Builders of gantries and transfer machines need a ready-made level axis that shuttles trays and grippers between two stations, so that they don't have to align guides themselves. It is to be a covered belt-driven linear module with its servo motor fitted. It works indoors in dry air at 10 to 40 °C. Parts dropped from above mustn't land on the guides. It must signal home and both ends of travel, stop if a signal lead breaks, and take grease with load and covers in place.

The maker is a small aluminium machine shop. It cuts no gear teeth, and one fitter builds each module.

The neighbours fix these faces:
- Machine frame: M8 screws from below in two rows 136 mm apart, pitch 200 mm; two 8 mm dowels.
- Load plate: eight M8 screws, 156 mm across, at 50 and 68 mm either side of the middle; two 6 mm dowels.
- Motor, matched to the customers' amplifiers: 62 mm square, 124.5 mm long, 60 mm flange, shaft 14 x 30 mm; 1.27 N m, peak 3.8 N m, 3,000 rpm; rotor 0.67 kg cm²; at most 245 N across the shaft's end.

| Target | Limit |
|---|---|
| Stroke, set by the stations | 1,050 mm; other orders in steps of 50 mm |
| Load | 55 kg |
| Top speed | at least 1.8 m/s |
| Acceleration, full load, rated torque | at least 2.5 m/s² |
| Repeatability | ±0.05 mm |
| Run into either end, full load | 0.7 m/s without damage |
| Shaft bearings' life at top speed | at least 8,000 h |
| Height; width over all | at most 110 mm; 215 mm |
| Length over all | at most stroke + 520 mm |
| Mass with motor | at most 28 kg |
| Volume | 400 a year |
| Factory cost with motor | at most €1,200 |

---

**How far one motor turn must carry the load**

I start with the motor, because it is fixed. The load is 55 kg, and I allow 5 kg for carriage, belt and rotor. At 2.5 m/s² that needs 60 x 2.5 = 150 N. With 92% efficiency, 1.27 N m gives 150 N only if a motor turn moves the carriage no more than 49 mm. At 3,000 rpm, 1.8 m/s needs at least 36 mm. So the travel per turn must lie between 36 and 49 mm.

A 5M belt on a 16-tooth pulley moves 80 mm a turn. Driven directly, it would give only 92 N. A 2 : 1 reduction brings it to 40 mm: 2.0 m/s, 184 N rated and 549 N at the peak.

**Where the motor goes**

A motor on the drive shaft's own line, against the side of the drive housing, would make the module at least 85 + 31 + 124.5 = 240.5 mm wide, and the limit is 215 mm. Laid lengthwise behind the housing, the motor would end 493 mm beyond the stroke, which leaves 27 mm for a right-angle gearbox. So I lay the motor across the body, behind the housing and parallel to the drive shaft, and join the two with a 3M belt of 97 teeth on pulleys of 64 and 32. The centres come out 71.9 mm apart. The module is then 192 mm wide, from the sensors to the motor's tail.

**Guides, belt and cover in 110 mm**

One central rail would force the belt loop up over its blocks. With the rail's seat 30.5 mm up, as here, the lower span would have to rise about 20 mm, and the height would reach 117 mm; a lower seat would thin the base under the rail. Two size 20 rails, 100 mm apart, leave the middle free for the loop. The pulleys' axis is 54 mm up, the upper span is clamped inside the carriage, and the carriage ends at 97 mm.

The load plate's screws are 156 mm apart, so the carriage gets an ear at each side. The ears pass outside a fixed cover 138 mm wide, which shields both rails from above. A moving steel strip would close the side slots too, but it adds rollers and wear, and dry indoor air doesn't ask for it. The open slots also let a 15 mm grease coupler reach the blocks' nipples, which point outward and up at 32 degrees.

The base is a 6063 extrusion with five hollows. Left solid, they would add about 1,800 mm² x 1,321 mm x 2.7 g/cm³ = 6.4 kg and break the mass limit. Milling walls, gutters and T-slots from thick plate would also work against the cost aim. Extrusion gives them for a die and a saw cut, and other strokes are only other lengths. The shop then mills the mounting lands and the rail seats. One rail lies against a shoulder as the datum, and the other has 0.5 mm of room to be set parallel. Cover and carriage are extruded too.

**Keeping the main belt taut**

When the carriage stands near the drive shaft, the short span between them loses nearly the whole thrust, and the motor's own peak would make that 549 N. A setting of 550 N a span would just keep it taut in a 20 °C shop, but the aluminium base grows more than the steel cords, by 11.5 millionths per kelvin. With the belt's stiffness estimated at 800 kN, that is 9 N a span per kelvin. A cold hall would slacken the belt, and at 40 °C it would pull 550 + 180 = 730 N a span, which leaves the drive shaft's far bearing only 6,000 h.

So I set 395 ±25 N a span at 20 °C. That gives at most 420 + 180 = 600 N at 40 °C and at least 370 - 90 = 280 N at 10 °C. The peak torque in the customer's amplifier must be capped at 1.9 N m, or 275 N of thrust, and the module's instructions must say so. The belt is 35 mm wide, polyurethane with steel cords. Its two ends meet under a sight hole in the carriage, each gripped by a clamp with eight tooth grooves.

The idler turns in a yoke that slides 3 mm either way, pushed by two M5 jack screws in the stop bracket. Its two 6201 bearings carry up to 600 N each. With C = 6.8 kN they last about 16,000 h at 1,500 rpm.

The drive shaft is loaded harder. The main belt pulls up to 1,200 N between its bearings, and the reduction belt up to 450 N outside them, the other way. The far bearing carries 1,200/2 + 450 x 26.5/55 = 817 N. A 6201 would last 6,400 h there, which is too short; a 6202 with C = 7.7 kN lasts 9,300 h.

The shop can't cut teeth, so all pulleys come from bought toothed bar. The drive shaft and idler are turned from it in one piece with their teeth, in C45. The large reduction pulley is aluminium.

**The reduction belt and the motor's bearing**

At 3.8 N m the belt pulls 3.8/0.01528 = 249 N, so each span needs 125 N at rest to stay taut. I set 170 ±25 N. The cap halves the pull, but with this setting the reduction belt holds even if an amplifier is left uncapped. I estimate that a warm module raises the two spans together to 450 N, acting 23 mm from the motor's flange. The motor allows 245 N at 30 mm; even by equal moment that is only 320 N at the belt. The motor pulley therefore runs on past the shaft's end into a 6805 counter bearing, held by a bridge over the belt. I guess that it takes about half the pull.

The motor plate slides 5 mm in and 1 mm out for fitting and tension. An M3 jack screw pushes it off a pin in the housing. An injection-moulded ABS guard covers the reduction.

**The ends of travel**

Three slotted sensors are screwed to nuts in the base's T-slot and read a flag on the carriage. Their outputs conduct while lit, so a broken lead reads as a tripped sensor. The limit sensors trip 2.5 mm beyond the stroke.

A run at 0.7 m/s with full load brings 60 x 0.7²/2 = 15 J. The motor's push adds 275 N x 10 mm = 3 J. Two urethane bumpers at each end are 22 mm long and give 10 mm. After that the carriage's end face meets solid metal: a ledge on the drive end plate, or a nose on the stop bracket. I estimate 28 J for a pair.

**How it goes together**

Rails, blocks and slot nuts go onto the base first, then yoke, idler and stop bracket. The drive housing is built up on the bench with shaft, bearings, cap and motor plate, dowelled to its end plate and bolted on. The carriage follows; the belt is threaded, clamped and tensioned, and the idler end plate closes the body.

The motor goes on with its pulley and counter bearing. The endless reduction belt is hung on it with the plate slid in, and the flangeless large pulley goes onto its shaft through the loop. The bridge finds its place on the bearing before the belt is tensioned. Guard, lids, sensors, flag and cover come last.

**Check against the brief**

- Frame, load plate and motor faces: met in pattern (M8 rows 136 and 156 mm apart, 60 mm flange); the motor shaft's 245 N limit is open.
- Stroke: met, 1,050 mm, with 6.5 mm left to the bumpers at the drive end and 10.5 mm at the idler end. Other lengths follow from the base's length.
- Load and acceleration: 184/60 = 3.1 m/s²; met, as 2.5 m/s² takes 150 N and leaves 34 N for guide friction. The program's payload of 65 kg would leave only 9 N, so it needs gentler ramps.
- Top speed: met, 2.0 m/s at 3,000 rpm against 1.8 m/s. On ramps of 2.5 m/s², though, a move over this stroke peaks at √(2.5 x 1.05) = 1.6 m/s, so only steeper ramps or longer strokes use it.
- Repeatability: to be tested.
- End run at 0.7 m/s: to be tested; 18 J against an estimated 28 J.
- Shaft bearings' life: met by calculation, 9,300 h against 8,000 h at the worst of the module's own, in a 40 °C hall with the main belt at 600 N a span. The motor's front bearing isn't shown to hold: its half of the pull, 225 N of 245 N, is a guess, to be worked out from the stiffness of shaft and bridge.
- Size: met, at 97 mm high (limit 110), 192 mm wide (215), and stroke + 463 mm long over the motor's plugs (520).
- Mass: estimated at 24.5 kg, to be weighed.
- Temperature: to be tested. Both belts' settings allow for 10 K colder and 20 K warmer than a 20 °C shop. At 10 °C the main belt keeps 280 N a span against the capped thrust of 275 N, and at 40 °C it stays within the 600 N that the bearings are reckoned for. These sums and the bearings' life rest on the estimated stiffness of the belt, which its maker must confirm before release; if it is higher, the belt's setting and the cap must drop.
- Dropped parts: met from straight above, as the 138 mm cover overhangs both rails. The side slots stay open to dust.
- Signals: met for home and both ends, by three sensors. The stop on a broken lead is open until the customer agrees to set the controls to stop when a signal drops out where it shouldn't.
- Greasing: met for load plates up to 200 mm wide, with about 4 mm over the coupler; the buyer must say if any are wider.
- Volume: suits extrusion dies and simple moulds for guard and bumpers; the fitter's hours for 400 are still to be worked out.
- Cost: not costed; it must be priced against €1,200. Extrusions, toothed bar and the belt reduction serve it.

These weak spots stay open:

- From 2 m/s the full load needs about 440 mm to stop at the capped thrust, and the limit sensors leave only a few millimetres. The host's soft limits must guard fast moves, as 120 J would meet the bumpers' 28 J; the buyer has yet to promise them.
- The torque cap is in the customer's hands and not yet agreed. Without it, the main belt's short span goes slack at the motor's full peak, and the belt may jump teeth.
- The load has 33 times the rotor's inertia, so it needs gentle ramps; the motor's maker must approve the ratio.
- By that guess, the motor's front bearing keeps little in hand, and the bridge must be set anew whenever the motor comes off.
- The cover is held only at its ends and isn't for leaning on. It needs a warning label.

design.py (build123d, millimetres) builds the pieces and their assembly, and ends with product, the parts list, where each made piece names the folder of its shop programs. Its other words: bodies: what moves as one, the first standing still; joins: how the copies of a body hold; joints: a tree, each at 0 in the pose drawn; flexible: thin and springy; stops: copies that meet at the end of a range; couples: gears, screws, belts and cables; order: each copy with the way it comes from, and how far; show: about six seconds of the product at work; stands: false if it is held, hung or bolted down; mounted: what a wall, door or bench holds; part_of: the larger machine; in_place: wound, tied or threaded where it sits; carries: the load of its use; yearly: how many are made in a year; spec: the ratings, loads, sizes and flows of such a product; drives: what moves each axis; tools: tool points with their payload; harnesses: wires and cables with their ends, holds and runs, cut to length. Part 1 of 3:

FILE: design.py
"""Covered belt-driven linear module, body 170, with a 400 W servo motor behind a 2 : 1 belt reduction.

x runs across (sensors and guard at -x), y from the base's idler end to the motor, z up from the mounting lands.
"""
from collections import namedtuple
from math import asin, copysign, cos, degrees, pi, radians, sin, sqrt, tan

from build123d import *


Round = namedtuple("Round", "d length")
Ring = namedtuple("Ring", "outside bore length")
Step = namedtuple("Step", "d start end")
Groove = namedtuple("Groove", "width depth")
Room = namedtuple("Room", "width height depth")
Key = namedtuple("Key", "width length")
Bearing = namedtuple("Bearing", "bore outside width inner_ring")

# ---- Axis
STROKE = 1050  # made to order in steps of 50; every length follows it
BASE_L = STROKE + 271
TOP_Z = 91  # end plates, cover and drive housing
AXIS_Z = 54  # all pulleys
HOME_GAP = 30.5  # carriage to drive end plate

# ---- Threads
PITCH = {3: 0.5, 4: 0.7, 5: 0.8, 6: 1.0, 8: 1.25}
TAP_DRILL = {3: 2.5, 4: 3.3, 5: 4.2, 6: 5.0, 8: 6.8}
CLEAR = {3: 3.4, 4: 4.5, 5: 5.5, 6: 6.6}
COUNTERBORE = {4: 8, 5: 9.5}
COUNTERSINK = {3: 6.3, 6: 12.6}
CAP_HEAD = {4: (7, 3), 5: (8.5, 4), 6: (10, 5)}  # ISO 4762: head, key
BUTTON_HEAD = {3: (5.7, 2), 4: (7.6, 2.5), 5: (9.5, 3)}  # ISO 7380
HEX_HEAD = {3: (5.5, 2), 6: (10, 4)}  # ISO 4017: across flats, high
FLAT_HEAD = {3: (6, 2), 6: (11.6, 4)}  # DIN 7991
NUT = {3: (5.5, 2.4), 5: (8, 4.7)}  # ISO 4032: across flats, high
WASHER = Ring(10, 5.3, 1)  # ISO 7089 M5

# ---- Fits
SLIP = 0.02  # off a shaft that slides into its bore
PRESS, DOWEL_PRESS = 0.01, 0.02  # interference of inner rings on steel; of dowels in aluminium
LEAD_IN, SEAT_LEAD_IN = 0.5, 0.3  # chamfers of shafts and hubs; of bearings and their seats
REAM_STOCK, REAM_RUN_OUT = 0.2, 1.5  # a reamed hole is drilled so much smaller, and deeper
DOWEL_SLOT_RUN, DOWEL_SLOT_ROOM = 1, 1  # the second dowel of a pair stands in a slot, so much longer than wide and deeper than the pin

# ---- Base
BASE_W, WALL_TOP, FLOOR_Z = 170, 59.5, 22.5
SIDE_X = BASE_W / 2
LAND_IN, LAND_OUT, UNDERSIDE_Z, FOOT_BEVEL, FLANK_Z = 43, 80, 1, 1.5, 12  # mounting lands, the relief between them, lower flanks
RECESS_LOW, RECESS_HIGH, RECESS_DEPTH = 18, 31, 0.5  # in each side
EAVES_Z, CREST_OUT, CREST_IN = 53, 82, 78.5  # the walls lean in to a narrow crest
WALL_IN, WALL_STEP_Z, GUTTER_Z, GUTTER_IN, SEAT_IN = 76, 57, 28.5, 64, 39
WEB, GUTTER_WEB, SIDE_WEB = 3.5, 4, 4.5  # round the five hollows
HOLLOW_MID_X, HOLLOW_FOOT_X, HOLLOW_OUT_X = 15, 51, 60
TIP_R, CORNER_R, HOLLOW_R = 0.5, 1, 2  # of the extrusions
SLOT_Z, SLOT_MOUTH, SLOT_ROOM, SLOT_LIP, SLOT_DEPTH, SLOT_R = 37, 3.4, 5.8, 2, 5.6, 1.2  # T-slot for ISO 4032 M3 nuts
SEAT_Z, SHOULDER_H, SEAT_PLAY = 30.5, 3, 0.5  # rail seats; the shoulder at +x is the datum
MOUNT_X, MOUNT_PITCH, MOUNT_END, MOUNT_DEPTH = 68, 200, 50, 15.5  # M8 from below
SEAT_TAP, END_TAP = 12, {4: 12, 6: 17}  # depths of thread
BASE_DOWEL = Round(8, 10)  # H7
UPPER_SCREW, LOWER_SCREW, FLAT_SCREW = (80.5, 51.5), (78, 10), (58, 9)  # x, z on both ends

# ---- Guides: low ball blocks of size 20
RAIL_X, RAIL_W, RAIL_H, RAIL_PITCH, RAIL_END, RAIL_WEB = 50, 20, 15, 60, 20, 6.5
RAIL_Y, RAIL_L = 69, STROKE + 190
RAIL_WAIST, WAIST_Z, RAIL_FOOT_BEVEL, RAIL_TOP_BEVEL = 13, (4, 6.5, 8.5, 11.5), 0.5, 1.5
BLOCK_W, BLOCK_L, BLOCK_BODY, BLOCK_TOP, BLOCK_CLEAR, BLOCK_HOLES, BLOCK_TAP = 42, 67, 48, 28, 6, 32, 8
WIPER_T, END_CAP_STEP, BLOCK_PLAY = 2, 0.5, 0.03
BLOCK_Y = 42  # from the carriage's middle
RAIL_CAP_D, RAIL_CAP_H, RAIL_CAP_WALL = 9.6, 2.4, 1  # pressed flush into the counterbores, so that the wipers seal
NIPPLE_Z, NIPPLE_PITCH, NIPPLE_STUD, NIPPLE_TAP = 22, 0.75, 5, 7  # M6 fine
NIPPLE_AF, NIPPLE_HEX, NIPPLE_ELBOW = 9, 12, 8.5  # DIN 71412 C
NIPPLE_NECK, NIPPLE_HEAD, NIPPLE_HEAD_AT, NIPPLE_REACH, NIPPLE_BORE = 4, 6.5, 10.5, 14, 2
NIPPLE_RISE = 32  # the heads point out between wall and cover, where a grease gun's coupler of 15 passes
NIPPLE_ROOM, NIPPLE_ROOM_RUN = Groove(14, 5), 10  # slots in stop bracket and drive end plate, which the nipples enter in an overrun

# ---- End plates and cover
PLATE_W, PLATE_T, PLATE_Z, PLATE_CBORE = 169, 11, 3, 4.5
EDGE_X = PLATE_W / 2
PLATE_FOOT = [(LAND_OUT + FOOT_BEVEL, PLATE_Z), (EDGE_X, FLANK_Z)]  # corners in x and z
IDLER_SHOULDER, DRIVE_SHOULDER = [(EDGE_X, 53.7), (68.4, 85.3, 4), (45, TOP_Z)], [(EDGE_X, TOP_Z)]
NOTCH_W, NOTCH_X = 7, 81.5
RELIEF_W, RELIEF_DEPTH = 66, 2.5  # under the drive housing
RELIEF_R = 1.5  # the cutter's radius
LEDGE_W, LEDGE_L, LEDGE_H, LEDGE_Z = 93, 12, 7, 87  # carries the cover; at the drive end it is the hard stop too
WINDOW = (39, 38, 3.5)  # the belt's way through the drive end plate
COVER_W, COVER_T, COVER_LIP_Z = 138, 2, 75.5
CROWN_X, CROWN_STEP, SLOPE_X, SLOPE_Z, SLOPE_R = 43.8, 0.6, 46.7, 84.7, 4  # a raised crown, and slopes down to the lips
COVER_TOP = [(COVER_W / 2, SLOPE_Z, SLOPE_R), (SLOPE_X, TOP_Z - CROWN_STEP), (CROWN_X + CROWN_STEP, TOP_Z - CROWN_STEP), (CROWN_X, TOP_Z)]  # corners in x and z
RIB_W, RIB_FLANK_IN, RIB_FLANK_OUT, SLOPE_UNDER_Z = 10, 2, 1.5, 83.2  # a rib under each row of screws
COVER_RETURN = 12
COVER_SCREW_X, COVER_SCREW_END, COVER_CBORE = 33, 8, 2.5
COVER_GAP = 0.2  # at each sawn end, so that it drops between the end plates

# ---- Carriage
CARRIAGE_L, EAR_W, EAR_TOP, EAR_Z, DECK_Z = 152, 12.5, 97, 61.5, 71.5
CARRIAGE_Y = BASE_L - HOME_GAP - CARRIAGE_L / 2
CARRIAGE_Z = SEAT_Z + BLOCK_TOP
LOAD_X, LOAD_Y, LOAD_DEPTH, LOAD_DOWEL = 78, (50, 68), 16, Round(6, 10)  # M8 and H7 holes for the load
HUMP_Z, HUMP_X, HUMP_FOOT_X, TUNNEL_W, TUNNEL_Z = 82, 46, 54, 53, 67.8  # the belt passes under the hump
SOLE_X, SOLE_BEVEL, EAR_BEVEL, EAR_CHAMFER = 74, 3, 1, 0.5
LIP_H = 6  # the datum rail's blocks lie against the lip at +x
LIP_X, LIP_Z = RAIL_X - BLOCK_W / 2, CARRIAGE_Z - LIP_H
BLOCK_SCREW_Z, CLAMP_SCREW_Z = 64.5, 74.5  # seats of the heads
CLAMP_W, CLAMP_TEETH, CLAMP_T, CLAMP_Y, CLAMP_HOLES = 52, 8, 8, 55, (44, 20)  # one in each mouth of the tunnel
SIGHT_HOLE = 20  # the belt's ends are seen to meet under it

# ---- Bumpers
BUMPER_D, BUMPER_L, BUMPER_SEAT, BUMPER_X, BUMPER_Z = 20, 22, 4, 41, 68.5  # 85 Shore A; the screw's head lies 14 under the tip
BUMPER_TAP, BUMPER_R = 7.5, 1.5
OVERRUN = HOME_GAP - BUMPER_L

# ---- Flag and sensors
FLAG_T, FLAG_R, FLAG_L, FLAG_TOP, FLAG_H = 0.8, 0.5, 70, 76, 13
BLADE_W, BLADE_OUT, BLADE_STEP_Z, BLADE_TIP_Z = 16, 8, 62, 46
FLAG_SCREW_Y, FLAG_SCREW_Z = 25, 69
FLAG_TAP = 9
SENSOR_W, SENSOR_T, SENSOR_H, SENSOR_TOP = 13.7, 6.4, 39, 53
FORK_X, FORK_W, FORK_DEPTH = 7, 5, 9
LUG_L, LUG_H, LUG_T, LUG_HOLES, LUG_HOLE = 26, 6.3, 3, 19, 3.2
SENSOR_BODY_H, SENSOR_NOSE = 22.2, Room(8, 2.6, 6)  # the rest of the height is its plug, 3 pins at 2.54
NEAR_LIMIT, LIMIT_MARGIN = 94, 5  # from the drive end; travel between the limits beyond the stroke
NEAR_LIMIT_Y = BASE_L - NEAR_LIMIT
HOME_Y, FAR_LIMIT_Y = NEAR_LIMIT_Y - LUG_L, NEAR_LIMIT_Y - STROKE - BLADE_W - LIMIT_MARGIN
SENSOR_Y = (NEAR_LIMIT_Y, HOME_Y, FAR_LIMIT_Y)
STROKE_START = CARRIAGE_Y + (BLADE_W + LIMIT_MARGIN) / 2 - NEAR_LIMIT_Y  # the working stroke lies midway between the limits
LEAD_X, LEAD_Z, LEAD_D, LEAD_TAIL = -SIDE_X - 4, 27, 2.8, 32  # the sensors' cables

# ---- Drive housing
HOUSING_W, HOUSING_L, HOUSING_H, SHAFT_OUT = 62, 76, 74, 43
HOUSING_X, HOUSING_Y = HOUSING_W / 2, BASE_L + PLATE_T
SHAFT_Y = HOUSING_Y + SHAFT_OUT
POCKET_W, POCKET_L = 42, 63
CHEEK_X = (HOUSING_W + POCKET_W) / 4
HOUSING_HOLES, HOUSING_DOWEL = (2 * CHEEK_X, 32), Round(4, 12)  # M5 and ISO 2338 pins toward the end plate
HOUSING_TAP, HOUSING_REAM = {3: 7.5, 5: 12, 6: 12}, HOUSING_DOWEL.length / 2  # depths
HOUSING_DOWEL_SLOT = Groove(HOUSING_DOWEL.d + SLIP, HOUSING_DOWEL.length - HOUSING_REAM + DOWEL_SLOT_ROOM)  # in the end plate
BOLT_CIRCLE = 70  # bearing cap and servo 60 flange
BOLT_SQUARE = BOLT_CIRCLE * sin(radians(45))
LID_W, LID_T, LID_R, LID_LAP, LID_HOLES = 60, 2, 3, 1.5, (49, 47)
LID_Y = HOUSING_Y + HOUSING_L / 2 - LID_LAP
CAP_W, CAP_T, CAP_R = 62, 8, 5
CAP_PILOT, CAP_ROOM, END_PLAY = 2, 6, 0.2  # the bearings stand proud: one centres the cap, the other guides the motor plate
CAP_PLAY, RING_ROOM = 0.1, 28  # clears inner ring and retaining ring

# ---- Belts and pulleys: pitch, pitch line above the lands, tooth and groove (wide, deep), tip radius, back
HTD_5M = dict(pitch=5, line=0.57, tooth=(3.0, 2.05), groove=(3.2, 2.15), tip=0.45, back=1.7)
HTD_3M = dict(pitch=3, line=0.38, tooth=(1.7, 1.15), groove=(1.9, 1.2), tip=0.3, back=1.25)
MAIN_TEETH, LARGE_TEETH, SMALL_TEETH = 16, 64, 32
BELT_W, REDUCTION_W, REDUCTION_TEETH = 35, 20, 97
MAIN_R = MAIN_TEETH * HTD_5M["pitch"] / (2 * pi)
LARGE_R, SMALL_R = (teeth * HTD_3M["pitch"] / (2 * pi) for teeth in (LARGE_TEETH, SMALL_TEETH))
PULLEY_L, FLANGE_T, FLANGE_D, FLANGE_BORE, FLARE_L, FLARE_H = 40, 1.5, 30, 18, 1.5, 0.5
STAKE, STAKE_GROOVE = 0.5, Groove(0.8, 0.3)  # a vee rolled beside each flange fills its chamfer
REDUCTION_X, REDUCTION_FACE = -54, 22  # middle and width of the teeth
LARGE_HUB, SMALL_HUB, SMALL_FLANGE_D = Round(30, 5), Round(27, 8), 33.5
COUNTER_BEARING, SMALL_COLLAR_L = Bearing(25, 37, 7, 28.8), 3  # 6805 on the motor pulley's free end, against the collar that carries its flange
LARGE_PULLEY_L, SMALL_TEETH_END = LARGE_HUB.length + REDUCTION_FACE, SMALL_HUB.length + REDUCTION_FACE
SMALL_PULLEY_L = SMALL_TEETH_END + SMALL_COLLAR_L + COUNTER_BEARING.width
SMALL_JOURNAL = Step(COUNTER_BEARING.bore + PRESS, SMALL_TEETH_END + SMALL_COLLAR_L, SMALL_PULLEY_L)  # k5, ground true to the bore
HUB_SET_SCREW, HUB_SCREW = Round(4, 5), 3.2  # one on the key and one square to it, so far from the hub's end
CLAMP_GROOVE_L = BELT_W + 1
CLAMP_LAND, CLAMP_BEVEL = 1.5, 0.5  # a clamp's side lands seat on the carriage, with the belt's back 0.2 squeezed
CLAMP_Z = TUNNEL_Z - CLAMP_LAND

# ---- Drive shaft: the main pulley's teeth are part of it
SHAFT_BEARING = Bearing(15, 35, 11, 21.4)  # 6202
SHAFT_D = SHAFT_BEARING.bore
RING_T, RING_GROOVE = 1, Round(14.3, 1.1)  # DIN 471 15
RING_D, RING_OFFSET, RING_GAP, RING_LUG, RING_LUG_D, RING_EYE = 18, 0.4, 1.2, (2.4, 8.8), 3.8, 1.7
UNDERCUT = Groove(RING_GROOVE.length, 0.2)  # the grinding wheel's run-out
NOSE_CENTRE, STUB_CENTRE = 3, 7  # mouths of the 60 degree centres
HUB_LAP = 0.5  # the hub is longer than its seat, so that the end screw clamps hub, spacer and inner ring to the collar
BEARING_OUT = HOUSING_X + CAP_PILOT
BEARING_IN = BEARING_OUT - SHAFT_BEARING.width
SHAFT_NOSE, SHAFT_TAP = 3, 13  # beyond the bearing; M6 in the stub's end
HUB_AT = -REDUCTION_X - REDUCTION_FACE / 2 - LARGE_HUB.length
STUB_KEY, MOTOR_KEY = Key(5, 22), Key(5, 25)  # DIN 6885 A
KEY_IN_SHAFT, KEY_IN_HUB = {5: 3}, {5: 2.3}  # DIN 6885
END_WASHER = Ring(24, CLEAR[6], 5)
SHAFT_SPACER = Ring(21, SHAFT_D + 0.1, HUB_AT - BEARING_OUT)
NOSE = Step(SHAFT_D - SLIP, -BEARING_OUT - SHAFT_NOSE, -BEARING_OUT)  # the steps, from the cap's end
CAP_SEAT = Step(SHAFT_D + PRESS, -BEARING_OUT, -BEARING_IN)  # k6
COLLAR = Step(FLANGE_BORE - SLIP, -BEARING_IN, BEARING_IN)
PLATE_SEAT = Step(SHAFT_D + PRESS, BEARING_IN, BEARING_OUT)  # k6
STUB = Step(SHAFT_D - SLIP, BEARING_OUT, HUB_AT + LARGE_PULLEY_L - HUB_LAP)
STUB_KEY_AT = (HUB_AT + STUB.end) / 2

# ---- Idler, tensioner and stop bracket: the idler's journals turn in the yoke's posts
IDLER_Y, TAKE_UP = 22.5, 3
MAIN_BELT_TEETH = round(2 * (SHAFT_Y - IDLER_Y) / HTD_5M["pitch"]) + MAIN_TEETH
IDLER_BEARING = Bearing(12, 32, 10, 18.4)  # 6201
JOURNAL = Step(IDLER_BEARING.bore + PRESS, BEARING_IN, BEARING_IN + IDLER_BEARING.width)  # k6
JOURNALS = (Step(JOURNAL.d, -JOURNAL.end, -JOURNAL.start), JOURNAL)
BORE_RING_T, BORE_GROOVE = 1.2, Round(33.7, 1.3)  # DIN 472 32
BORE_RING_D, BORE_RING_GAP, BORE_RING_LUG, BORE_RING_LUG_D, BORE_RING_EYE = 28, 8, (6, 12.6), 5, 2.5
BORE_RING_X = JOURNAL.end + END_PLAY
BORE_GROOVE_X = BORE_RING_X + BORE_RING_T - BORE_GROOVE.length
YOKE_L, YOKE_GAP, YOKE_W, YOKE_TOP, YOKE_SCREWS, YOKE_SHOULDER = 39, 42, 72, 74, 16, 27
WING_T, WING_PLAY, WING_SCREW_X, KEEL_W, KEEL_Z, KEEL_TOP = 7, 0.2, 52, 72, 24, 33  # both stand on the rail seats
WING_X = RAIL_X + RAIL_W / 2 - WING_PLAY
JACK_X, JACK_L = 26, 25
BRACKET_L, BRACKET_TOE = 22, 10  # the screws stand in a toe, far from the edge that a blow would tip it on
BRACKET_W, BRACKET_TOP = 2 * BUMPER_X + BUMPER_D, BUMPER_Z + BUMPER_D / 2
STOP_W, STOP_H = 36, 8  # the hard stop: a nose over the belt, as long as the drive end's ledge
BRACKET_WINDOW = (40, BRACKET_TOP - STOP_H - KEEL_TOP, 4.5)  # the belt's way
STOP_Z, BRACKET_WINDOW_Z = BRACKET_TOP - STOP_H / 2, KEEL_TOP + BRACKET_WINDOW[1] / 2
BRACKET_SCREW_X, BRACKET_DOWEL_X, BRACKET_DOWEL = (44, 53.5), 54.5, Round(5, 16)
BRACKET_DOWEL_SLOT = Groove(BRACKET_DOWEL.d + SLIP, BRACKET_DOWEL.length - WING_T + DOWEL_SLOT_ROOM)  # across the base, so that both dowels take a blow
BRACKET_FACE = CARRIAGE_Y - CARRIAGE_L / 2 - STROKE - OVERRUN - BUMPER_L
POST_FACE = BRACKET_L / 2 - BRACKET_TOE
BRACKET_Y = BRACKET_FACE - POST_FACE

# ---- Motor, motor plate and guard
REDUCTION_SPANS = REDUCTION_TEETH * HTD_3M["pitch"] - pi * (LARGE_R + SMALL_R)
CENTRES = (REDUCTION_SPANS + sqrt(REDUCTION_SPANS ** 2 - 8 * (LARGE_R - SMALL_R) ** 2)) / 4
MOTOR_Y = SHAFT_Y + CENTRES
MOTOR_W, MOTOR_L, MOTOR_FLANGE, MOTOR_FLANGE_T = 62, 124.5, 60, 7
FLUTE_SQUARE, FLUTE_R, FLUTE_BLEND, MOTOR_END_R, MOTOR_FLANGE_R = 58, 10.5, 2, 5, 5
MOTOR_NECK, NECK_FLUTE_R = 1, 10.6  # between flange and stator
RIM_AT, RIM_T, RIM_W, RIM_FLUTE_R = 86, 2.6, 64, 9.9  # the encoder cover's rim
OUTLET_W, POWER_PAD_L, POWER_PAD_OUT, SLEEVE_D, ENCODER_PAD_L, BOOT = 25, 15, 5, 10, 8, (8, 6)
PILOT_D, PILOT_H, MOTOR_SHAFT_D, MOTOR_SHAFT_L, MOTOR_KEY_AT = 50, 3, 14, 30, 16.5  # servo 60
POWER_AT, ENCODER_AT, OUTLET_OUT, BOOT_OUT, LEAD_OUT = 72, 114, 14, 24, 30  # behind the flange; out from the motor's side
POWER_NOSE, ENCODER_NOSE, PLUG_PLAY = Room(18, 5.4, 9), Room(16, 4, 6), 0.1  # Mini-Fit 1x4 and Micro-Fit 1x5
BARB_W, BARB_L, BARB_H = 4, 2.5, 0.6  # the plugs' catches
POWER_CABLE_D = 6
ENCODER_CABLE_D, BOOT_BORE = 4.4, 4.8
MOTOR_SIDE_Y = MOTOR_Y + MOTOR_W / 2
GUARD_L, GUARD_W, GUARD_H, MOTOR_PLATE_T, MOTOR_PLATE_BEVEL = 140, 72, 41, 6, 1
GUARD_MID = (GUARD_L - GUARD_W) / 2  # from the drive shaft
GUARD_X = -HOUSING_X - MOTOR_PLATE_T
GUARD_WALL, GUARD_BLEND, BOSS_TIP_D, BOSS_ROOT_D = 2, 0.8, 6.8, 7
GUARD_EDGE_W, GUARD_EDGE_H = 4, 2
GUARD_DRAFT = 0.5
GUARD_SCREW_AT, GUARD_SCREW_PITCH = 41, 57  # from the drive shaft; one above the other
STANDOFF_AF, STANDOFF_L, STANDOFF_STUD, STANDOFF_TAP = 6, 35, 6, 9
SLIDE_IN, SLIDE_OUT = 5, 1  # the motor plate's travel; the belt is fitted with it slid in
PLATE_SLIDE, SLOT_SHIFT = SLIDE_IN + SLIDE_OUT, (SLIDE_IN - SLIDE_OUT) / 2
PLATE_HOLES, PLATE_HOLES_AT = (47, 57), 3.5  # M5, where a key passes the fitted belt; their middle from the drive shaft
JACK_PIN, JACK_PIN_AT, JACK_PIN_DEPTH, JACK_PIN_SLOT = Round(6, 20), 27, 9, 7  # it stands in the housing, through the motor plate
JACK_BLOCK_L, JACK_BLOCK_W, JACK_BLOCK_H, JACK_BLOCK_AT, JACK_BLOCK_HOLES = 8, 24, 7, 41, 16  # on the plate, between the pulleys
MOTOR_JACK = Round(3, 16)  # it pushes the block away from the pin
BRIDGE_L, BRIDGE_W, BRIDGE_FLAT, BRIDGE_END_W = 65, 44, 20, 28  # it stands on the plate, astride the belt, and tapers from the bearing to its legs
BRIDGE_H, BRIDGE_T, BRIDGE_SPAN, BRIDGE_LEG_H, BRIDGE_HOLES = 38.5, 8.5, 46, 34.5, (20, 55)
BRIDGE_SIDE = [(BRIDGE_END_W / 2, -BRIDGE_L / 2), (BRIDGE_W / 2, -BRIDGE_FLAT / 2), (BRIDGE_W / 2, BRIDGE_FLAT / 2), (BRIDGE_END_W / 2, BRIDGE_L / 2)]
SMALL_PULLEY_X = REDUCTION_X + REDUCTION_FACE / 2 + SMALL_HUB.length
HUB_SCREW_TIPS = {0: MOTOR_SHAFT_D / 2 - KEY_IN_SHAFT[MOTOR_KEY.width] + MOTOR_KEY.width, 90: (MOTOR_SHAFT_D - SLIP) / 2}  # degrees from the key: radius

# ---- Ratings
LEAD = MAIN_TEETH * HTD_5M["pitch"] * SMALL_TEETH / LARGE_TEETH  # 40 a motor turn
MOTOR_NM, MOTOR_PEAK_NM, MOTOR_RPM, EFFICIENCY, PAYLOAD_KG = 1.27, 1.9, 3000, 0.92, 65  # the peak is capped in the amplifier; the motor alone could give 3.8
SENSOR_A, INPUT_A = 0.035, 0.01  # what a sensor takes, and what its output sinks
THRUST, PEAK_THRUST = (round(nm * 2000 * pi / LEAD * EFFICIENCY) for nm in (MOTOR_NM, MOTOR_PEAK_NM))

# ---- Settings
# Amplifier: peak torque capped at 1.9 N m, as the main belt's short span beside the drive shaft loses nearly the whole peak thrust.
# Main belt: 395 N a span, within 25, set at 20 degrees C; with 500 free between idler and clamp, the plucked belt sounds 51.5 to 54.5 Hz.
#   Each kelvin changes a span by about 9 N, so it keeps 280 N at 10 degrees and reaches 600 N at 40.
#   At a steady 2000 mm/s the idler's bearings (C 6.8 kN, 600 N) then last 16,000 h, and the drive shaft's (C 7.7 kN, 817 N at most) 9,300 h.
# Reduction belt: 170 N a span, within 25, set cold by the motor jack screw; a plucked span sounds 385 to 445 Hz with the plate's screws tight.
#   The motor's own peak of 3.8 N m would pull 249 N, so the slack span needs 125 N, which the lowest setting keeps when 10 K colder.
#   20 K of warmth adds up to 36 N a span, so the highest setting pulls 450 N. The counter bearing (C 4.3 kN, 38,000 h) takes about half of it,
#   and the motor's front bearing is loaded as by 200 N at the belt's middle, where its rating of 245 N at the shaft's end allows 265.
# The shaft screw takes 9 N m: friction then holds the large pulley to 10 N m, against 7.6 at the motor's own peak; its key alone would bear 30 N/mm2.
# The sensors slide anywhere along their T-slot. A pair of bumpers gives 10 and takes 28 J with 6 kN; with the axis's own 5.3 kg,
#   the full payload brings 20 J at 750 mm/s, and 7 kg bring 25 J at top speed. Homing runs slower than that, and the host's soft limits guard faster moves.
#   Beyond the bumpers' stroke the carriage's own end face meets the hard stop, and the grease nipples stay clear in their slots.
# The motor jack screw and the screws in the carriage, the bumpers, the bridge and all turning parts go in with medium threadlocker; the guard's have a nylon patch, and take 0.25 N m.

UP, DOWN, LEFT, RIGHT, FRONT, BACK = (0, 0, 1), (0, 0, -1), (-1, 0, 0), (1, 0, 0), (0, -1, 0), (0, 1, 0)
ON = (Align.CENTER, Align.CENTER, Align.MIN)
BOTH = (-1, 1)


# ---------------------------------------------------------------- Patterns

def four(wide, long, u=0, v=0):
    """The corners of a rectangle about (u, v)."""
    return [(u + i * wide / 2, v + j * long / 2) for i in BOTH for j in BOTH]


def pair(u, v):
    return [(-u, v), (u, v)]


RAIL_HOLES = range(RAIL_END, RAIL_L, RAIL_PITCH)
RAIL_SCREWS = [(s * RAIL_X, RAIL_Y + y) for s in BOTH for y in RAIL_HOLES]
YOKE_FEET = four(2 * WING_SCREW_X, YOKE_SCREWS, 0, IDLER_Y)
BRACKET_HOLES = [p for x in BRACKET_SCREW_X for p in pair(x, POST_FACE + BRACKET_TOE / 2)]
BRACKET_DOWEL_HOLES = pair(BRACKET_DOWEL_X, -BRACKET_TOE / 2)
BRACKET_FEET, BRACKET_DOWELS = ([(x, BRACKET_Y + y) for x, y in holes] for holes in (BRACKET_HOLES, BRACKET_DOWEL_HOLES))
MOUNT_SPANS = (BASE_L - 2 * MOUNT_END) // MOUNT_PITCH
MOUNT_Y = [BASE_L / 2 + (k - MOUNT_SPANS / 2) * MOUNT_PITCH for k in range(MOUNT_SPANS + 1)]
MOUNT_HOLES = [(s * MOUNT_X, y) for s in BOTH for y in MOUNT_Y]
LOAD_HOLES = [p for y in LOAD_Y for p in four(2 * LOAD_X, 2 * y)]
BASE_DOWELS = [(MOUNT_X, MOUNT_Y[0] + MOUNT_PITCH / 2), (MOUNT_X, MOUNT_Y[-1] - MOUNT_PITCH / 2)]
BLOCKS = four(2 * RAIL_X, 2 * BLOCK_Y)
BLOCK_SCREWS = [p for x, y in BLOCKS for p in four(BLOCK_HOLES, BLOCK_HOLES, x, y)]
NIPPLE_RUNS = [(s * NIPPLE_ROOM_RUN * cos(radians(NIPPLE_RISE)), NIPPLE_ROOM_RUN * sin(radians(NIPPLE_RISE))) for s in BOTH]
NIPPLE_SLOTS = [(copysign(RAIL_X, u) + u / 2, SEAT_Z + NIPPLE_Z + v / 2) for u, v in NIPPLE_RUNS]
CLAMP_SCREWS = [p for s in BOTH for p in four(*CLAMP_HOLES, 0, s * CLAMP_Y)]
COVER_SCREWS = four(2 * COVER_SCREW_X, BASE_L - 2 * COVER_SCREW_END, 0, BASE_L / 2)
LEDGE_SCREWS = pair(COVER_SCREW_X, PLATE_T + COVER_SCREW_END)
END_SCREWS = pair(*UPPER_SCREW) + pair(*LOWER_SCREW)
BOLTS = four(BOLT_SQUARE, BOLT_SQUARE)
PLATE_SCREWS = four(*PLATE_HOLES, PLATE_HOLES_AT)
PLATE_SLOTS = four(*PLATE_HOLES, PLATE_HOLES_AT + SLOT_SHIFT)
JACK_BLOCK_SCREWS = [(JACK_BLOCK_AT, s * JACK_BLOCK_HOLES / 2) for s in BOTH]
BRIDGE_SCREWS, BRIDGE_FEET = four(*BRIDGE_HOLES), four(*BRIDGE_HOLES, CENTRES)
GUARD_SCREWS = [(GUARD_SCREW_AT, s * GUARD_SCREW_PITCH / 2) for s in BOTH]
LID_SCREWS = four(*LID_HOLES, 0, LID_Y - SHAFT_Y)
SENSOR_SCREW_Y = [y + s * LUG_HOLES / 2 for y in SENSOR_Y for s in BOTH]

# The clamps set where the main belt's teeth lie, and each pulley is turned to mesh (mm along the belt, degrees).
MAIN_PHASE = (CARRIAGE_Y - IDLER_Y + HTD_5M["pitch"] / 2) % HTD_5M["pitch"]
IDLER_TURN = degrees(MAIN_PHASE / MAIN_R) - 90
SHAFT_TURN = degrees((MAIN_PHASE - SHAFT_Y + IDLER_Y) % HTD_5M["pitch"] / MAIN_R) - 90
REDUCTION_LEAN = asin((LARGE_R - SMALL_R) / CENTRES)
REDUCTION_PHASE = (radians(SHAFT_TURN + 90) - REDUCTION_LEAN) * LARGE_R
MOTOR_TURN = degrees(REDUCTION_LEAN + (REDUCTION_PHASE - CENTRES * cos(REDUCTION_LEAN)) % HTD_3M["pitch"] / SMALL_R) - 90


# ---------------------------------------------------------------- Features

def facing(point, way):
    """A place whose z points the given way."""
    return Plane(point, x_dir=BACK if way[0] else RIGHT, z_dir=way).location


def on_axis(x, y, turn=0):
    """A place on a pulley's axis: z toward the guard, x toward the motor."""
    return facing((x, y, AXIS_Z), LEFT) * Rot(0, 0, turn)


def opposite(corners):
    """The same corners at -x, still anticlockwise."""
    return [(-u, *rest) for u, *rest in reversed(corners)]


def mirrored(half):
    """A whole outline from the corners of its +x half."""
    return half + opposite(half)


def outline(corners):
    """A face through corners (u, v) or (u, v, radius), given anticlockwise."""
    with BuildSketch() as sketch:
        Polygon(*[c[:2] for c in corners], align=None)
        for u, v, radius in (c for c in corners if len(c) == 3):
            fillet(sketch.vertices().sort_by_distance((u, v, 0))[0], radius)
    return sketch.sketch


def drill(points, way, d, depth):
    with Locations(*[facing(p, way) for p in points]):
        Cylinder(d / 2, depth, align=ON, mode=Mode.SUBTRACT)


def tap(points, way, size, depth):
    """Blind threads, drilled three pitches deeper."""
    drill(points, way, TAP_DRILL[size], depth + 3 * PITCH[size])
    drill(points, way, size, depth)


def ream(points, way, d, depth):
    """Blind dowel holes, with room under the reamer."""
    drill(points, way, round(d) - REAM_STOCK, depth + REAM_RUN_OUT)
    drill(points, way, d, depth)


def hole_and_slot(points, way, d, depth, slot):
    """Seats for two dowels side by side along x: an H7 hole at +x, and a slot that takes up the error in their distance."""
    drill([max(points)], way, d, depth)
    with BuildSketch(facing(min(points), way)) as seat:
        SlotCenterToCenter(DOWEL_SLOT_RUN, slot.width)
    extrude(seat.sketch, slot.depth, dir=way, mode=Mode.SUBTRACT)


def counterbore(points, way, size, depth, sunk):
    drill(points, way, CLEAR[size], depth)
    drill(points, way, COUNTERBORE[size], sunk)


def countersink(points, way, size, depth):
    drill(points, way, CLEAR[size], depth)
    with Locations(*[facing(p, way) for p in points]):
        Cone(COUNTERSINK[size] / 2, 0, COUNTERSINK[size] / 2, align=ON, mode=Mode.SUBTRACT)


def round_step(d, start, end, mode=Mode.ADD):
    """A turned diameter along z."""
    with Locations((0, 0, start)):
        Cylinder(d / 2, end - start, align=ON, mode=mode)


def key_seat(d, key, z):
    """A key's pocket on the +x side of a shaft."""
    with BuildSketch(Plane.YZ.offset(d / 2 - KEY_IN_SHAFT[key.width])) as seat:
        with Locations((0, z)):
            SlotOverall(key.length, key.width, rotation=90)
    extrude(seat.sketch, key.width, mode=Mode.SUBTRACT)


def turned(corners, mode=Mode.ADD):
    """A ring about z from the corners (radius, z) of its section."""
    with BuildSketch(Plane.XZ) as section:
        Polygon(*corners, align=None)
    revolve(section.sketch, Axis.Z, mode=mode)


def keyed_bore(d, key, start, end):
    mouth = d / 2 + SEAT_LEAD_IN
    turned([(0, start), (mouth, start), (d / 2, start + SEAT_LEAD_IN), (d / 2, end - SEAT_LEAD_IN), (mouth, end), (0, end)], Mode.SUBTRACT)
    with Locations((0, 0, start)):
        Box(d / 2 + KEY_IN_HUB[key.width], key.width, end - start, align=(Align.MIN, Align.CENTER, Align.MIN), mode=Mode.SUBTRACT)


def stake(bore, z, way, on_hub=False):
    """The bead that holds a flange whose outer face is at z, and the groove that its metal comes from."""
    r, (wide, deep) = (bore - SLIP) / 2, STAKE_GROOVE
    turned([(r, z - way * STAKE), (r + STAKE, z), (r, z)])
    if on_hub:
        turned([(r, z), (r - deep, z + way * wide / 2), (r, z + way * wide)], Mode.SUBTRACT)
    else:
        turned([(r, z), (r - wide / 2, z - way * deep), (r - wide, z)], Mode.SUBTRACT)


def nipple_room(y, depth):
    """Room for two grease nipples and their heads, behind the face at y."""
    with BuildSketch(Plane.XZ.offset(-y)) as slots:
        for s, middle in zip(BOTH, NIPPLE_SLOTS):
            with Locations(middle):
                SlotCenterToCenter(NIPPLE_ROOM_RUN, NIPPLE_ROOM.width, rotation=s * NIPPLE_RISE)
    extrude(slots.sketch, depth, mode=Mode.SUBTRACT)


def rims(part, d, *heights):
    """The circular edges of diameter d about z at these heights."""
    return [e for e in part.edges().filter_by(GeomType.CIRCLE)
            if abs(2 * e.radius - d) < 0.001 and any((e.arc_center - Vector(0, 0, z)).length < 0.001 for z in heights)]


# ---------------------------------------------------------------- Body

def base_outline(stock=0):
    """The extrusion in x and z; mounting lands and rail seats carry the stock."""
    lip, floor, recess = SIDE_X - SLOT_LIP, SIDE_X - SLOT_DEPTH, SIDE_X - RECESS_DEPTH
    shoulder, shoulder_z, seat_z = RAIL_X + RAIL_W / 2 - stock, SEAT_Z + SHOULDER_H, SEAT_Z + stock
    half_slot = [(SIDE_X, SLOT_MOUTH / 2, TIP_R), (lip, SLOT_MOUTH / 2, TIP_R), (lip, SLOT_ROOM / 2), (floor, SLOT_ROOM / 2, SLOT_R)]
    foot = [(LAND_IN - UNDERSIDE_Z, UNDERSIDE_Z), (LAND_IN + stock, -stock), (LAND_OUT - stock, -stock), (LAND_OUT + FOOT_BEVEL, FOOT_BEVEL), (SIDE_X, FLANK_Z)]
    side = [(SIDE_X, RECESS_LOW), (recess, RECESS_LOW + RECESS_DEPTH), (recess, RECESS_HIGH - RECESS_DEPTH), (SIDE_X, RECESS_HIGH)]
    slot = [(x, SLOT_Z - z, *r) for x, z, *r in half_slot] + [(x, SLOT_Z + z, *r) for x, z, *r in reversed(half_slot)]
    crest = [(SIDE_X, EAVES_Z), (CREST_OUT, WALL_TOP, TIP_R), (CREST_IN, WALL_TOP, TIP_R), (CREST_IN, WALL_STEP_Z)]
    gutter = [(WALL_IN, WALL_STEP_Z - CREST_IN + WALL_IN, CORNER_R), (WALL_IN, GUTTER_Z, HOLLOW_R), (GUTTER_IN, GUTTER_Z, CORNER_R)]
    seat = [(GUTTER_IN, shoulder_z, TIP_R), (shoulder, shoulder_z), (shoulder, seat_z), (SEAT_IN, seat_z), (SEAT_IN, FLOOR_Z, CORNER_R)]
    return outline(mirrored(foot + side + slot + crest + gutter + seat))


def base_hollows():
    """One in the middle, one under each rail and one under each wall."""
    low, high, inner, outer = UNDERSIDE_Z + WEB, FLOOR_Z - WEB, HOLLOW_MID_X + WEB, HOLLOW_OUT_X - WEB
    side, top = SIDE_X - SIDE_WEB, GUTTER_Z - GUTTER_WEB
    middle = mirrored([(HOLLOW_MID_X, low, HOLLOW_R), (HOLLOW_MID_X, high, HOLLOW_R)])
    under_rail = [(inner, low, HOLLOW_R), (HOLLOW_FOOT_X, low, HOLLOW_R), (HOLLOW_FOOT_X, FLANK_Z, HOLLOW_R),
                  (outer, MOUNT_DEPTH, CORNER_R), (outer, high, CORNER_R), (inner, high, HOLLOW_R)]
    under_wall = [(x, z, HOLLOW_R) for x, z in ((HOLLOW_OUT_X, MOUNT_DEPTH), (side, MOUNT_DEPTH), (side, top), (HOLLOW_OUT_X, top))]
    return [outline(corners) for corners in (middle, under_rail, under_wall, opposite(under_rail), opposite(under_wall))]


def make_base():
    with BuildPart() as base:
        with BuildSketch(Plane.XZ):
            add(base_outline())
            for hollow in base_hollows():
                add(hollow, mode=Mode.SUBTRACT)
        extrude(amount=-BASE_L)
        with Locations((-RAIL_X - RAIL_W / 2 - SEAT_PLAY, 0, SEAT_Z)):  # room to set the second rail parallel
            Box(SEAT_PLAY, BASE_L, SHOULDER_H, align=Align.MIN, mode=Mode.SUBTRACT)
        drill([(x, y, SEAT_Z) for x, y in RAIL_SCREWS + YOKE_FEET + BRACKET_FEET], DOWN, 5, SEAT_TAP)  # M5 into the hollow
        hole_and_slot([(x, y, SEAT_Z) for x, y in BRACKET_DOWELS], DOWN, BRACKET_DOWEL.d, SEAT_TAP, BRACKET_DOWEL_SLOT)
        drill([(x, y, 0) for x, y in MOUNT_HOLES], UP, 8, MOUNT_DEPTH)
        drill([(x, y, 0) for x, y in BASE_DOWELS], UP, *BASE_DOWEL)
        for y, way in ((0, BACK), (BASE_L, FRONT)):
            tap([(x, y, z) for x, z in END_SCREWS], way, 4, END_TAP[4])
            tap([(x, y, z) for x, z in pair(*FLAT_SCREW)], way, 6, END_TAP[6])
    return base.part


def cover_section():
    lip, step_z, foot_z = COVER_W / 2, TOP_Z - CROWN_STEP, COVER_LIP_Z + COVER_T
    inner, outer = COVER_SCREW_X - RIB_W / 2, COVER_SCREW_X + RIB_W / 2
    rib = [(inner - RIB_FLANK_IN, TOP_Z - COVER_T), (inner, LEDGE_Z), (outer, LEDGE_Z), (outer + RIB_FLANK_OUT, step_z - COVER_T)]
    underside = [(SLOPE_X, step_z - COVER_T), (lip - COVER_T, SLOPE_UNDER_Z, SLOPE_R - COVER_T)]
    foot = [(x, z, TIP_R) for x, z in ((lip - COVER_T, foot_z), (lip - COVER_RETURN, foot_z), (lip - COVER_RETURN, COVER_LIP_Z))]
    top = [(lip, COVER_LIP_Z, TIP_R), *COVER_TOP]
    return mirrored(rib + underside + foot + top)


def make_cover():
    with BuildPart() as cover:
        with BuildSketch(Plane.XZ.offset(-COVER_GAP)):
            add(outline(cover_section()))
        extrude(amount=2 * COVER_GAP - BASE_L)
        counterbore([(x, y, TOP_Z) for x, y in COVER_SCREWS], DOWN, 4, TOP_Z - LEDGE_Z, COVER_CBORE)
    return cover.part


def end_plate(shoulder):
    """What both end plates share. The outer face is y = 0, and the ledge points to +y."""
    with BuildPart() as plate:
        with BuildSketch(Plane.XZ):
            add(outline(mirrored(PLATE_FOOT + shoulder)))
            with Locations(*pair(EDGE_X, SLOT_Z)):  # notches let the nuts into the T-slots
                SlotCenterToCenter(2 * (EDGE_X - NOTCH_X), NOTCH_W, mode=Mode.SUBTRACT)
        extrude(amount=-PLATE_T)
        with BuildSketch(Plane.XZ.offset(-PLATE_T)):
            with Locations((0, LEDGE_Z - LEDGE_H / 2)):
                Rectangle(LEDGE_W, LEDGE_H)
        extrude(amount=-LEDGE_L)
        with BuildSketch(Plane.XZ):
            with Locations(*pair(EDGE_X, UPPER_SCREW[1])):  # the upper counterbores run out at the sides
                SlotCenterToCenter(2 * (EDGE_X - UPPER_SCREW[0]), COUNTERBORE[4])
        extrude(amount=-PLATE_CBORE, mode=Mode.SUBTRACT)
        drill([(x, 0, z) for x, z in pair(*UPPER_SCREW)], BACK, CLEAR[4], PLATE_T)
        counterbore([(x, 0, z) for x, z in pair(*LOWER_SCREW)], BACK, 4, PLATE_T, PLATE_CBORE)
        countersink([(x, 0, z) for x, z in pair(*FLAT_SCREW)], BACK, 6, PLATE_T)
        drill([(x, y, LEDGE_Z) for x, y in LEDGE_SCREWS], DOWN, 4, LEDGE_H)  # M4
    return plate.part


def make_idler_end_plate():
    return end_plate(IDLER_SHOULDER)


def make_drive_end_plate():
    with BuildPart() as plate:
        add(end_plate(DRIVE_SHOULDER))
        with BuildSketch(Plane.XZ):
            RectangleRounded(RELIEF_W, 2 * (TOP_Z - HOUSING_H), RELIEF_R)
        extrude(amount=-RELIEF_DEPTH, mode=Mode.SUBTRACT)
        with BuildSketch(Plane.XZ):
            with Locations((0, AXIS_Z)):
                RectangleRounded(*WINDOW)
        extrude(amount=-PLATE_T, mode=Mode.SUBTRACT)
        drill([(x, 0, z) for x, z in four(*HOUSING_HOLES, 0, AXIS_Z)], BACK, CLEAR[5], PLATE_T)
        hole_and_slot([(x, 0, z) for x, z in pair(CHEEK_X, AXIS_Z)], BACK, HOUSING_DOWEL.d, PLATE_T, HOUSING_DOWEL_SLOT)
        tap([(x, PLATE_T, z) for x, z in pair(BUMPER_X, BUMPER_Z)], FRONT, 4, BUMPER_TAP)
        nipple_room(PLATE_T, NIPPLE_ROOM.depth)
    return plate.part

# ---------------------------------------------------------------- Carriage

def carriage_section(stock=0):
    """The extrusion in x and z; ear tops, hump, soles and lips carry the stock."""
    ear, top, sole, edge = EDGE_X - EAR_W, EAR_TOP + stock, CARRIAGE_Z - stock, EAR_CHAMFER + stock
    tunnel = mirrored([(-TUNNEL_W / 2, LIP_Z, TIP_R), (-TUNNEL_W / 2, TUNNEL_Z, CORNER_R)])
    upper = mirrored([(SOLE_X - stock, sole), (SOLE_X + SOLE_BEVEL, EAR_Z), (EDGE_X - EAR_BEVEL, EAR_Z), (EDGE_X, EAR_Z + EAR_BEVEL),
                      (EDGE_X, top - edge), (EDGE_X - edge, top), (ear + edge, top), (ear, top - edge),
                      (ear, DECK_Z, CORNER_R), (HUMP_FOOT_X, DECK_Z, HOLLOW_R), (HUMP_X - stock, HUMP_Z + stock)])
    datum, free = LIP_X + stock, SEAT_PLAY - LIP_X - stock
    return [*tunnel, (datum, LIP_Z), (datum, sole), *upper, (free, sole), (free, LIP_Z)]


def make_carriage():
    with BuildPart() as carriage:
        with BuildSketch(Plane.XZ):
            add(outline(carriage_section()))
        extrude(amount=CARRIAGE_L / 2, both=True)
        tap([(x, y, EAR_TOP) for x, y in LOAD_HOLES], DOWN, 8, LOAD_DEPTH)
        ream([(s * LOAD_X, 0, EAR_TOP) for s in BOTH], DOWN, *LOAD_DOWEL)
        counterbore([(x, y, HUMP_Z) for x, y in BLOCK_SCREWS], DOWN, 5, HUMP_Z - CARRIAGE_Z, HUMP_Z - BLOCK_SCREW_Z)
        counterbore([(x, y, HUMP_Z) for x, y in CLAMP_SCREWS], DOWN, 4, HUMP_Z - TUNNEL_Z, HUMP_Z - CLAMP_SCREW_Z)
        drill([(0, 0, HUMP_Z)], DOWN, SIGHT_HOLE, HUMP_Z - TUNNEL_Z)
        tap([(-EDGE_X, y, z) for y, z in pair(FLAG_SCREW_Y, FLAG_SCREW_Z)], RIGHT, 5, FLAG_TAP)
    return carriage.part


def make_belt_clamp():
    """The crests between its grooves are z = 0, and its side lands keep the belt in the middle."""
    pitch, wide, deep = HTD_5M["pitch"], HTD_5M["tooth"][0], HTD_5M["groove"][1]
    with BuildPart() as groove:
        with BuildSketch(Plane.XY.offset(wide / 2 - deep)):
            SlotCenterToCenter(CLAMP_GROOVE_L, wide)
        extrude(amount=deep + CLAMP_LAND)
        with BuildSketch(Plane.XY.offset(wide / 2 - deep)):
            SlotCenterToCenter(CLAMP_GROOVE_L, wide)
            split(bisect_by=Plane.XZ)
        revolve(axis=Axis((0, 0, wide / 2 - deep), RIGHT), revolution_arc=180)
    with BuildPart() as clamp:
        with BuildSketch(Plane.XY.offset(-CLAMP_T)):
            Rectangle(CLAMP_W, CLAMP_TEETH * pitch)
        extrude(amount=CLAMP_T + CLAMP_LAND)
        chamfer(clamp.edges().group_by(Axis.Z)[-1], CLAMP_BEVEL)
        Box(CLAMP_GROOVE_L, CLAMP_TEETH * pitch, CLAMP_LAND, align=ON, mode=Mode.SUBTRACT)
        with GridLocations(0, pitch, 1, CLAMP_TEETH):
            add(groove.part, mode=Mode.SUBTRACT)
        drill([(x, y, CLAMP_LAND) for x, y in four(*CLAMP_HOLES)], DOWN, 4, CLAMP_T + CLAMP_LAND)  # M4
    return clamp.part


def make_flag():
    """The face that lies on the carriage is x = 0."""
    foot, under, outer = FLAG_TOP - FLAG_H, BLADE_STEP_Z - FLAG_T, FLAG_R + FLAG_T
    with BuildPart() as flag:
        with BuildSketch(Plane.YZ):
            with Locations((0, foot + FLAG_H / 2)):
                RectangleRounded(FLAG_L, FLAG_H, FLAG_R)
            with Locations(*pair(FLAG_SCREW_Y, FLAG_SCREW_Z)):
                Circle(CLEAR[5] / 2, mode=Mode.SUBTRACT)
        extrude(amount=-FLAG_T)
        with BuildSketch(Plane.XZ):
            add(outline([(0, foot), (-FLAG_T, foot), (-FLAG_T, BLADE_STEP_Z, FLAG_R), (-BLADE_OUT, BLADE_STEP_Z, outer),
                         (-BLADE_OUT, BLADE_TIP_Z), (FLAG_T - BLADE_OUT, BLADE_TIP_Z), (FLAG_T - BLADE_OUT, under, FLAG_R), (0, under, outer)]))
        extrude(amount=BLADE_W / 2, both=True)
        fillet(flag.edges().filter_by(Axis.X).group_by(Axis.Z)[0], FLAG_R)
    return flag.part


def make_bumper():
    with BuildPart() as bumper:
        round_step(BUMPER_D, 0, BUMPER_L)
        fillet(rims(bumper, BUMPER_D, BUMPER_L), BUMPER_R)
        counterbore([(0, 0, BUMPER_L)], DOWN, 4, BUMPER_L, BUMPER_L - BUMPER_SEAT)
    return bumper.part


# ---------------------------------------------------------------- Pulleys

def pulley_section(belt, teeth):
    """Round grooves that blend into the lands."""
    radius, groove, tip = teeth * belt["pitch"] / (2 * pi) - belt["line"], belt["groove"][0] / 2, belt["tip"]
    root = Vector(radius - belt["groove"][1], 0)
    centre = root + Vector(groove, 0)
    along = ((radius - tip) ** 2 + centre.X ** 2 - (groove + tip) ** 2) / (2 * centre.X)
    blend = Vector(along, sqrt((radius - tip) ** 2 - along ** 2))
    flank, land = centre + (blend - centre).normalized() * groove, blend.normalized() * radius
    with BuildLine() as tooth:
        RadiusArc((land.X, -land.Y), (flank.X, -flank.Y), -tip)
        ThreePointArc((flank.X, -flank.Y), root, flank)
        RadiusArc(flank, land, -tip)
        RadiusArc(land, Vector(land.X, -land.Y).rotate(Axis.Z, 360 / teeth), -radius)
    return Face(Wire([edge.rotate(Axis.Z, k * 360 / teeth) for k in range(teeth) for edge in tooth.edges()]))


def toothed_shaft(seat_d, steps, centres):
    """The main belt's teeth between two collars, and the steps beyond them; z = 0 is the belt's middle."""
    first, last = steps[0], steps[-1]
    undercut = ring(COLLAR.d, seat_d - 2 * UNDERCUT.depth, UNDERCUT.width)
    with BuildPart() as shaft:
        extrude(pulley_section(HTD_5M, MAIN_TEETH), PULLEY_L / 2 - FLANGE_T, both=True)
        for step in (COLLAR, *steps):
            round_step(*step)
        chamfer(rims(shaft, first.d, first.start) + rims(shaft, last.d, last.end), LEAD_IN)
        with Locations((0, 0, COLLAR.start - UNDERCUT.width), (0, 0, COLLAR.end)):
            add(undercut, mode=Mode.SUBTRACT)
        for mouth, z, way in zip(centres, (first.start, last.end), (UP, DOWN)):
            with Locations(facing((0, 0, z), way)):
                Cone(mouth / 2, 0, mouth / 2 / tan(radians(30)), align=ON, mode=Mode.SUBTRACT)
    return shaft.part


def idler_pulley_blank():
    return toothed_shaft(JOURNAL.d, JOURNALS, (NOSE_CENTRE, NOSE_CENTRE))


def staked_main_pulley(blank):
    with BuildPart() as pulley:
        add(blank)
        for way in BOTH:
            stake(FLANGE_BORE, way * PULLEY_L / 2, way, on_hub=True)
    return pulley.part


def make_idler_pulley():
    return staked_main_pulley(idler_pulley_blank())


def make_large_pulley():
    hub_d, hub_l = LARGE_HUB
    with BuildPart() as pulley:
        round_step(hub_d, 0, hub_l)
        extrude(Plane.XY.offset(hub_l) * pulley_section(HTD_3M, LARGE_TEETH), REDUCTION_FACE)
        keyed_bore(SHAFT_D, STUB_KEY, 0, LARGE_PULLEY_L)
    return pulley.part


def motor_pulley_blank():
    hub_d, hub_l = SMALL_HUB
    undercut = ring(hub_d, SMALL_JOURNAL.d - 2 * UNDERCUT.depth, UNDERCUT.width)
    with BuildPart() as pulley:
        round_step(hub_d - SLIP, 0, SMALL_JOURNAL.start)
        round_step(*SMALL_JOURNAL)
        chamfer(rims(pulley, SMALL_JOURNAL.d, SMALL_JOURNAL.end), LEAD_IN)
        with Locations((0, 0, SMALL_JOURNAL.start)):
            add(undercut, mode=Mode.SUBTRACT)
        extrude(Plane.XY.offset(hub_l) * pulley_section(HTD_3M, SMALL_TEETH), REDUCTION_FACE)
        keyed_bore(MOTOR_SHAFT_D, MOTOR_KEY, 0, SMALL_PULLEY_L)
        for way in (RIGHT, BACK):
            drill([(0, 0, HUB_SCREW)], way, HUB_SET_SCREW.d, hub_d)
    return pulley.part


def make_motor_pulley():
    hub_d, hub_l = SMALL_HUB
    with BuildPart() as pulley:
        add(motor_pulley_blank())
        stake(hub_d, SMALL_TEETH_END + FLANGE_T, 1, on_hub=True)
        stake(hub_d, hub_l - FLANGE_T, -1, on_hub=True)
    return pulley.part


def flange(outside, bore):
    """The belt's side is z = 0, and flares away toward the rim; the bore's chamfer takes the pulley's bead."""
    with BuildPart() as disc:
        turned([(bore / 2, 0), (outside / 2 - FLARE_L, 0), (outside / 2, FLARE_H), (outside / 2, FLANGE_T),
                (bore / 2 + STAKE, FLANGE_T), (bore / 2, FLANGE_T - STAKE)])
    return disc.part


def make_pulley_flange():
    return flange(FLANGE_D, FLANGE_BORE)


def make_motor_pulley_flange():
    return flange(SMALL_FLANGE_D, SMALL_HUB.d)


def ring(outside, bore, length):
    with BuildPart() as part:
        round_step(outside, 0, length)
        Hole(bore / 2)
    return part.part


# ---------------------------------------------------------------- Idler end

def saddle_side(wide, top):
    """A keel under the belt, a wing that lies on the rail seat, and a post beside the belt."""
    return [(KEEL_W / 2, KEEL_Z), (KEEL_W / 2, SEAT_Z), (WING_X, SEAT_Z), (WING_X, SEAT_Z + WING_T), (wide / 2, SEAT_Z + WING_T), (wide / 2, top)]


def make_tensioner_yoke():
    with BuildPart() as yoke:
        with BuildSketch(Plane.XZ):
            add(outline(mirrored([*saddle_side(YOKE_W, YOKE_TOP), (YOKE_GAP / 2, YOKE_TOP), (YOKE_GAP / 2, KEEL_TOP)])))
        extrude(amount=YOKE_L / 2, both=True)
        drill([(YOKE_W / 2, 0, AXIS_Z)], LEFT, YOKE_SHOULDER, YOKE_W)
        drill([(-JOURNAL.end, 0, AXIS_Z)], RIGHT, IDLER_BEARING.outside, YOKE_W)  # H7, in line
        chamfer(yoke.edges().filter_by(GeomType.CIRCLE).sort_by(Axis.X)[-1], SEAT_LEAD_IN)
        drill([(BORE_GROOVE_X, 0, AXIS_Z)], RIGHT, *BORE_GROOVE)
        with BuildSketch(Plane.XY.offset(SEAT_Z)):
            with Locations(*four(2 * WING_SCREW_X, YOKE_SCREWS)):
                SlotCenterToCenter(2 * TAKE_UP, CLEAR[5], rotation=90)
        extrude(amount=WING_T, mode=Mode.SUBTRACT)
    return yoke.part
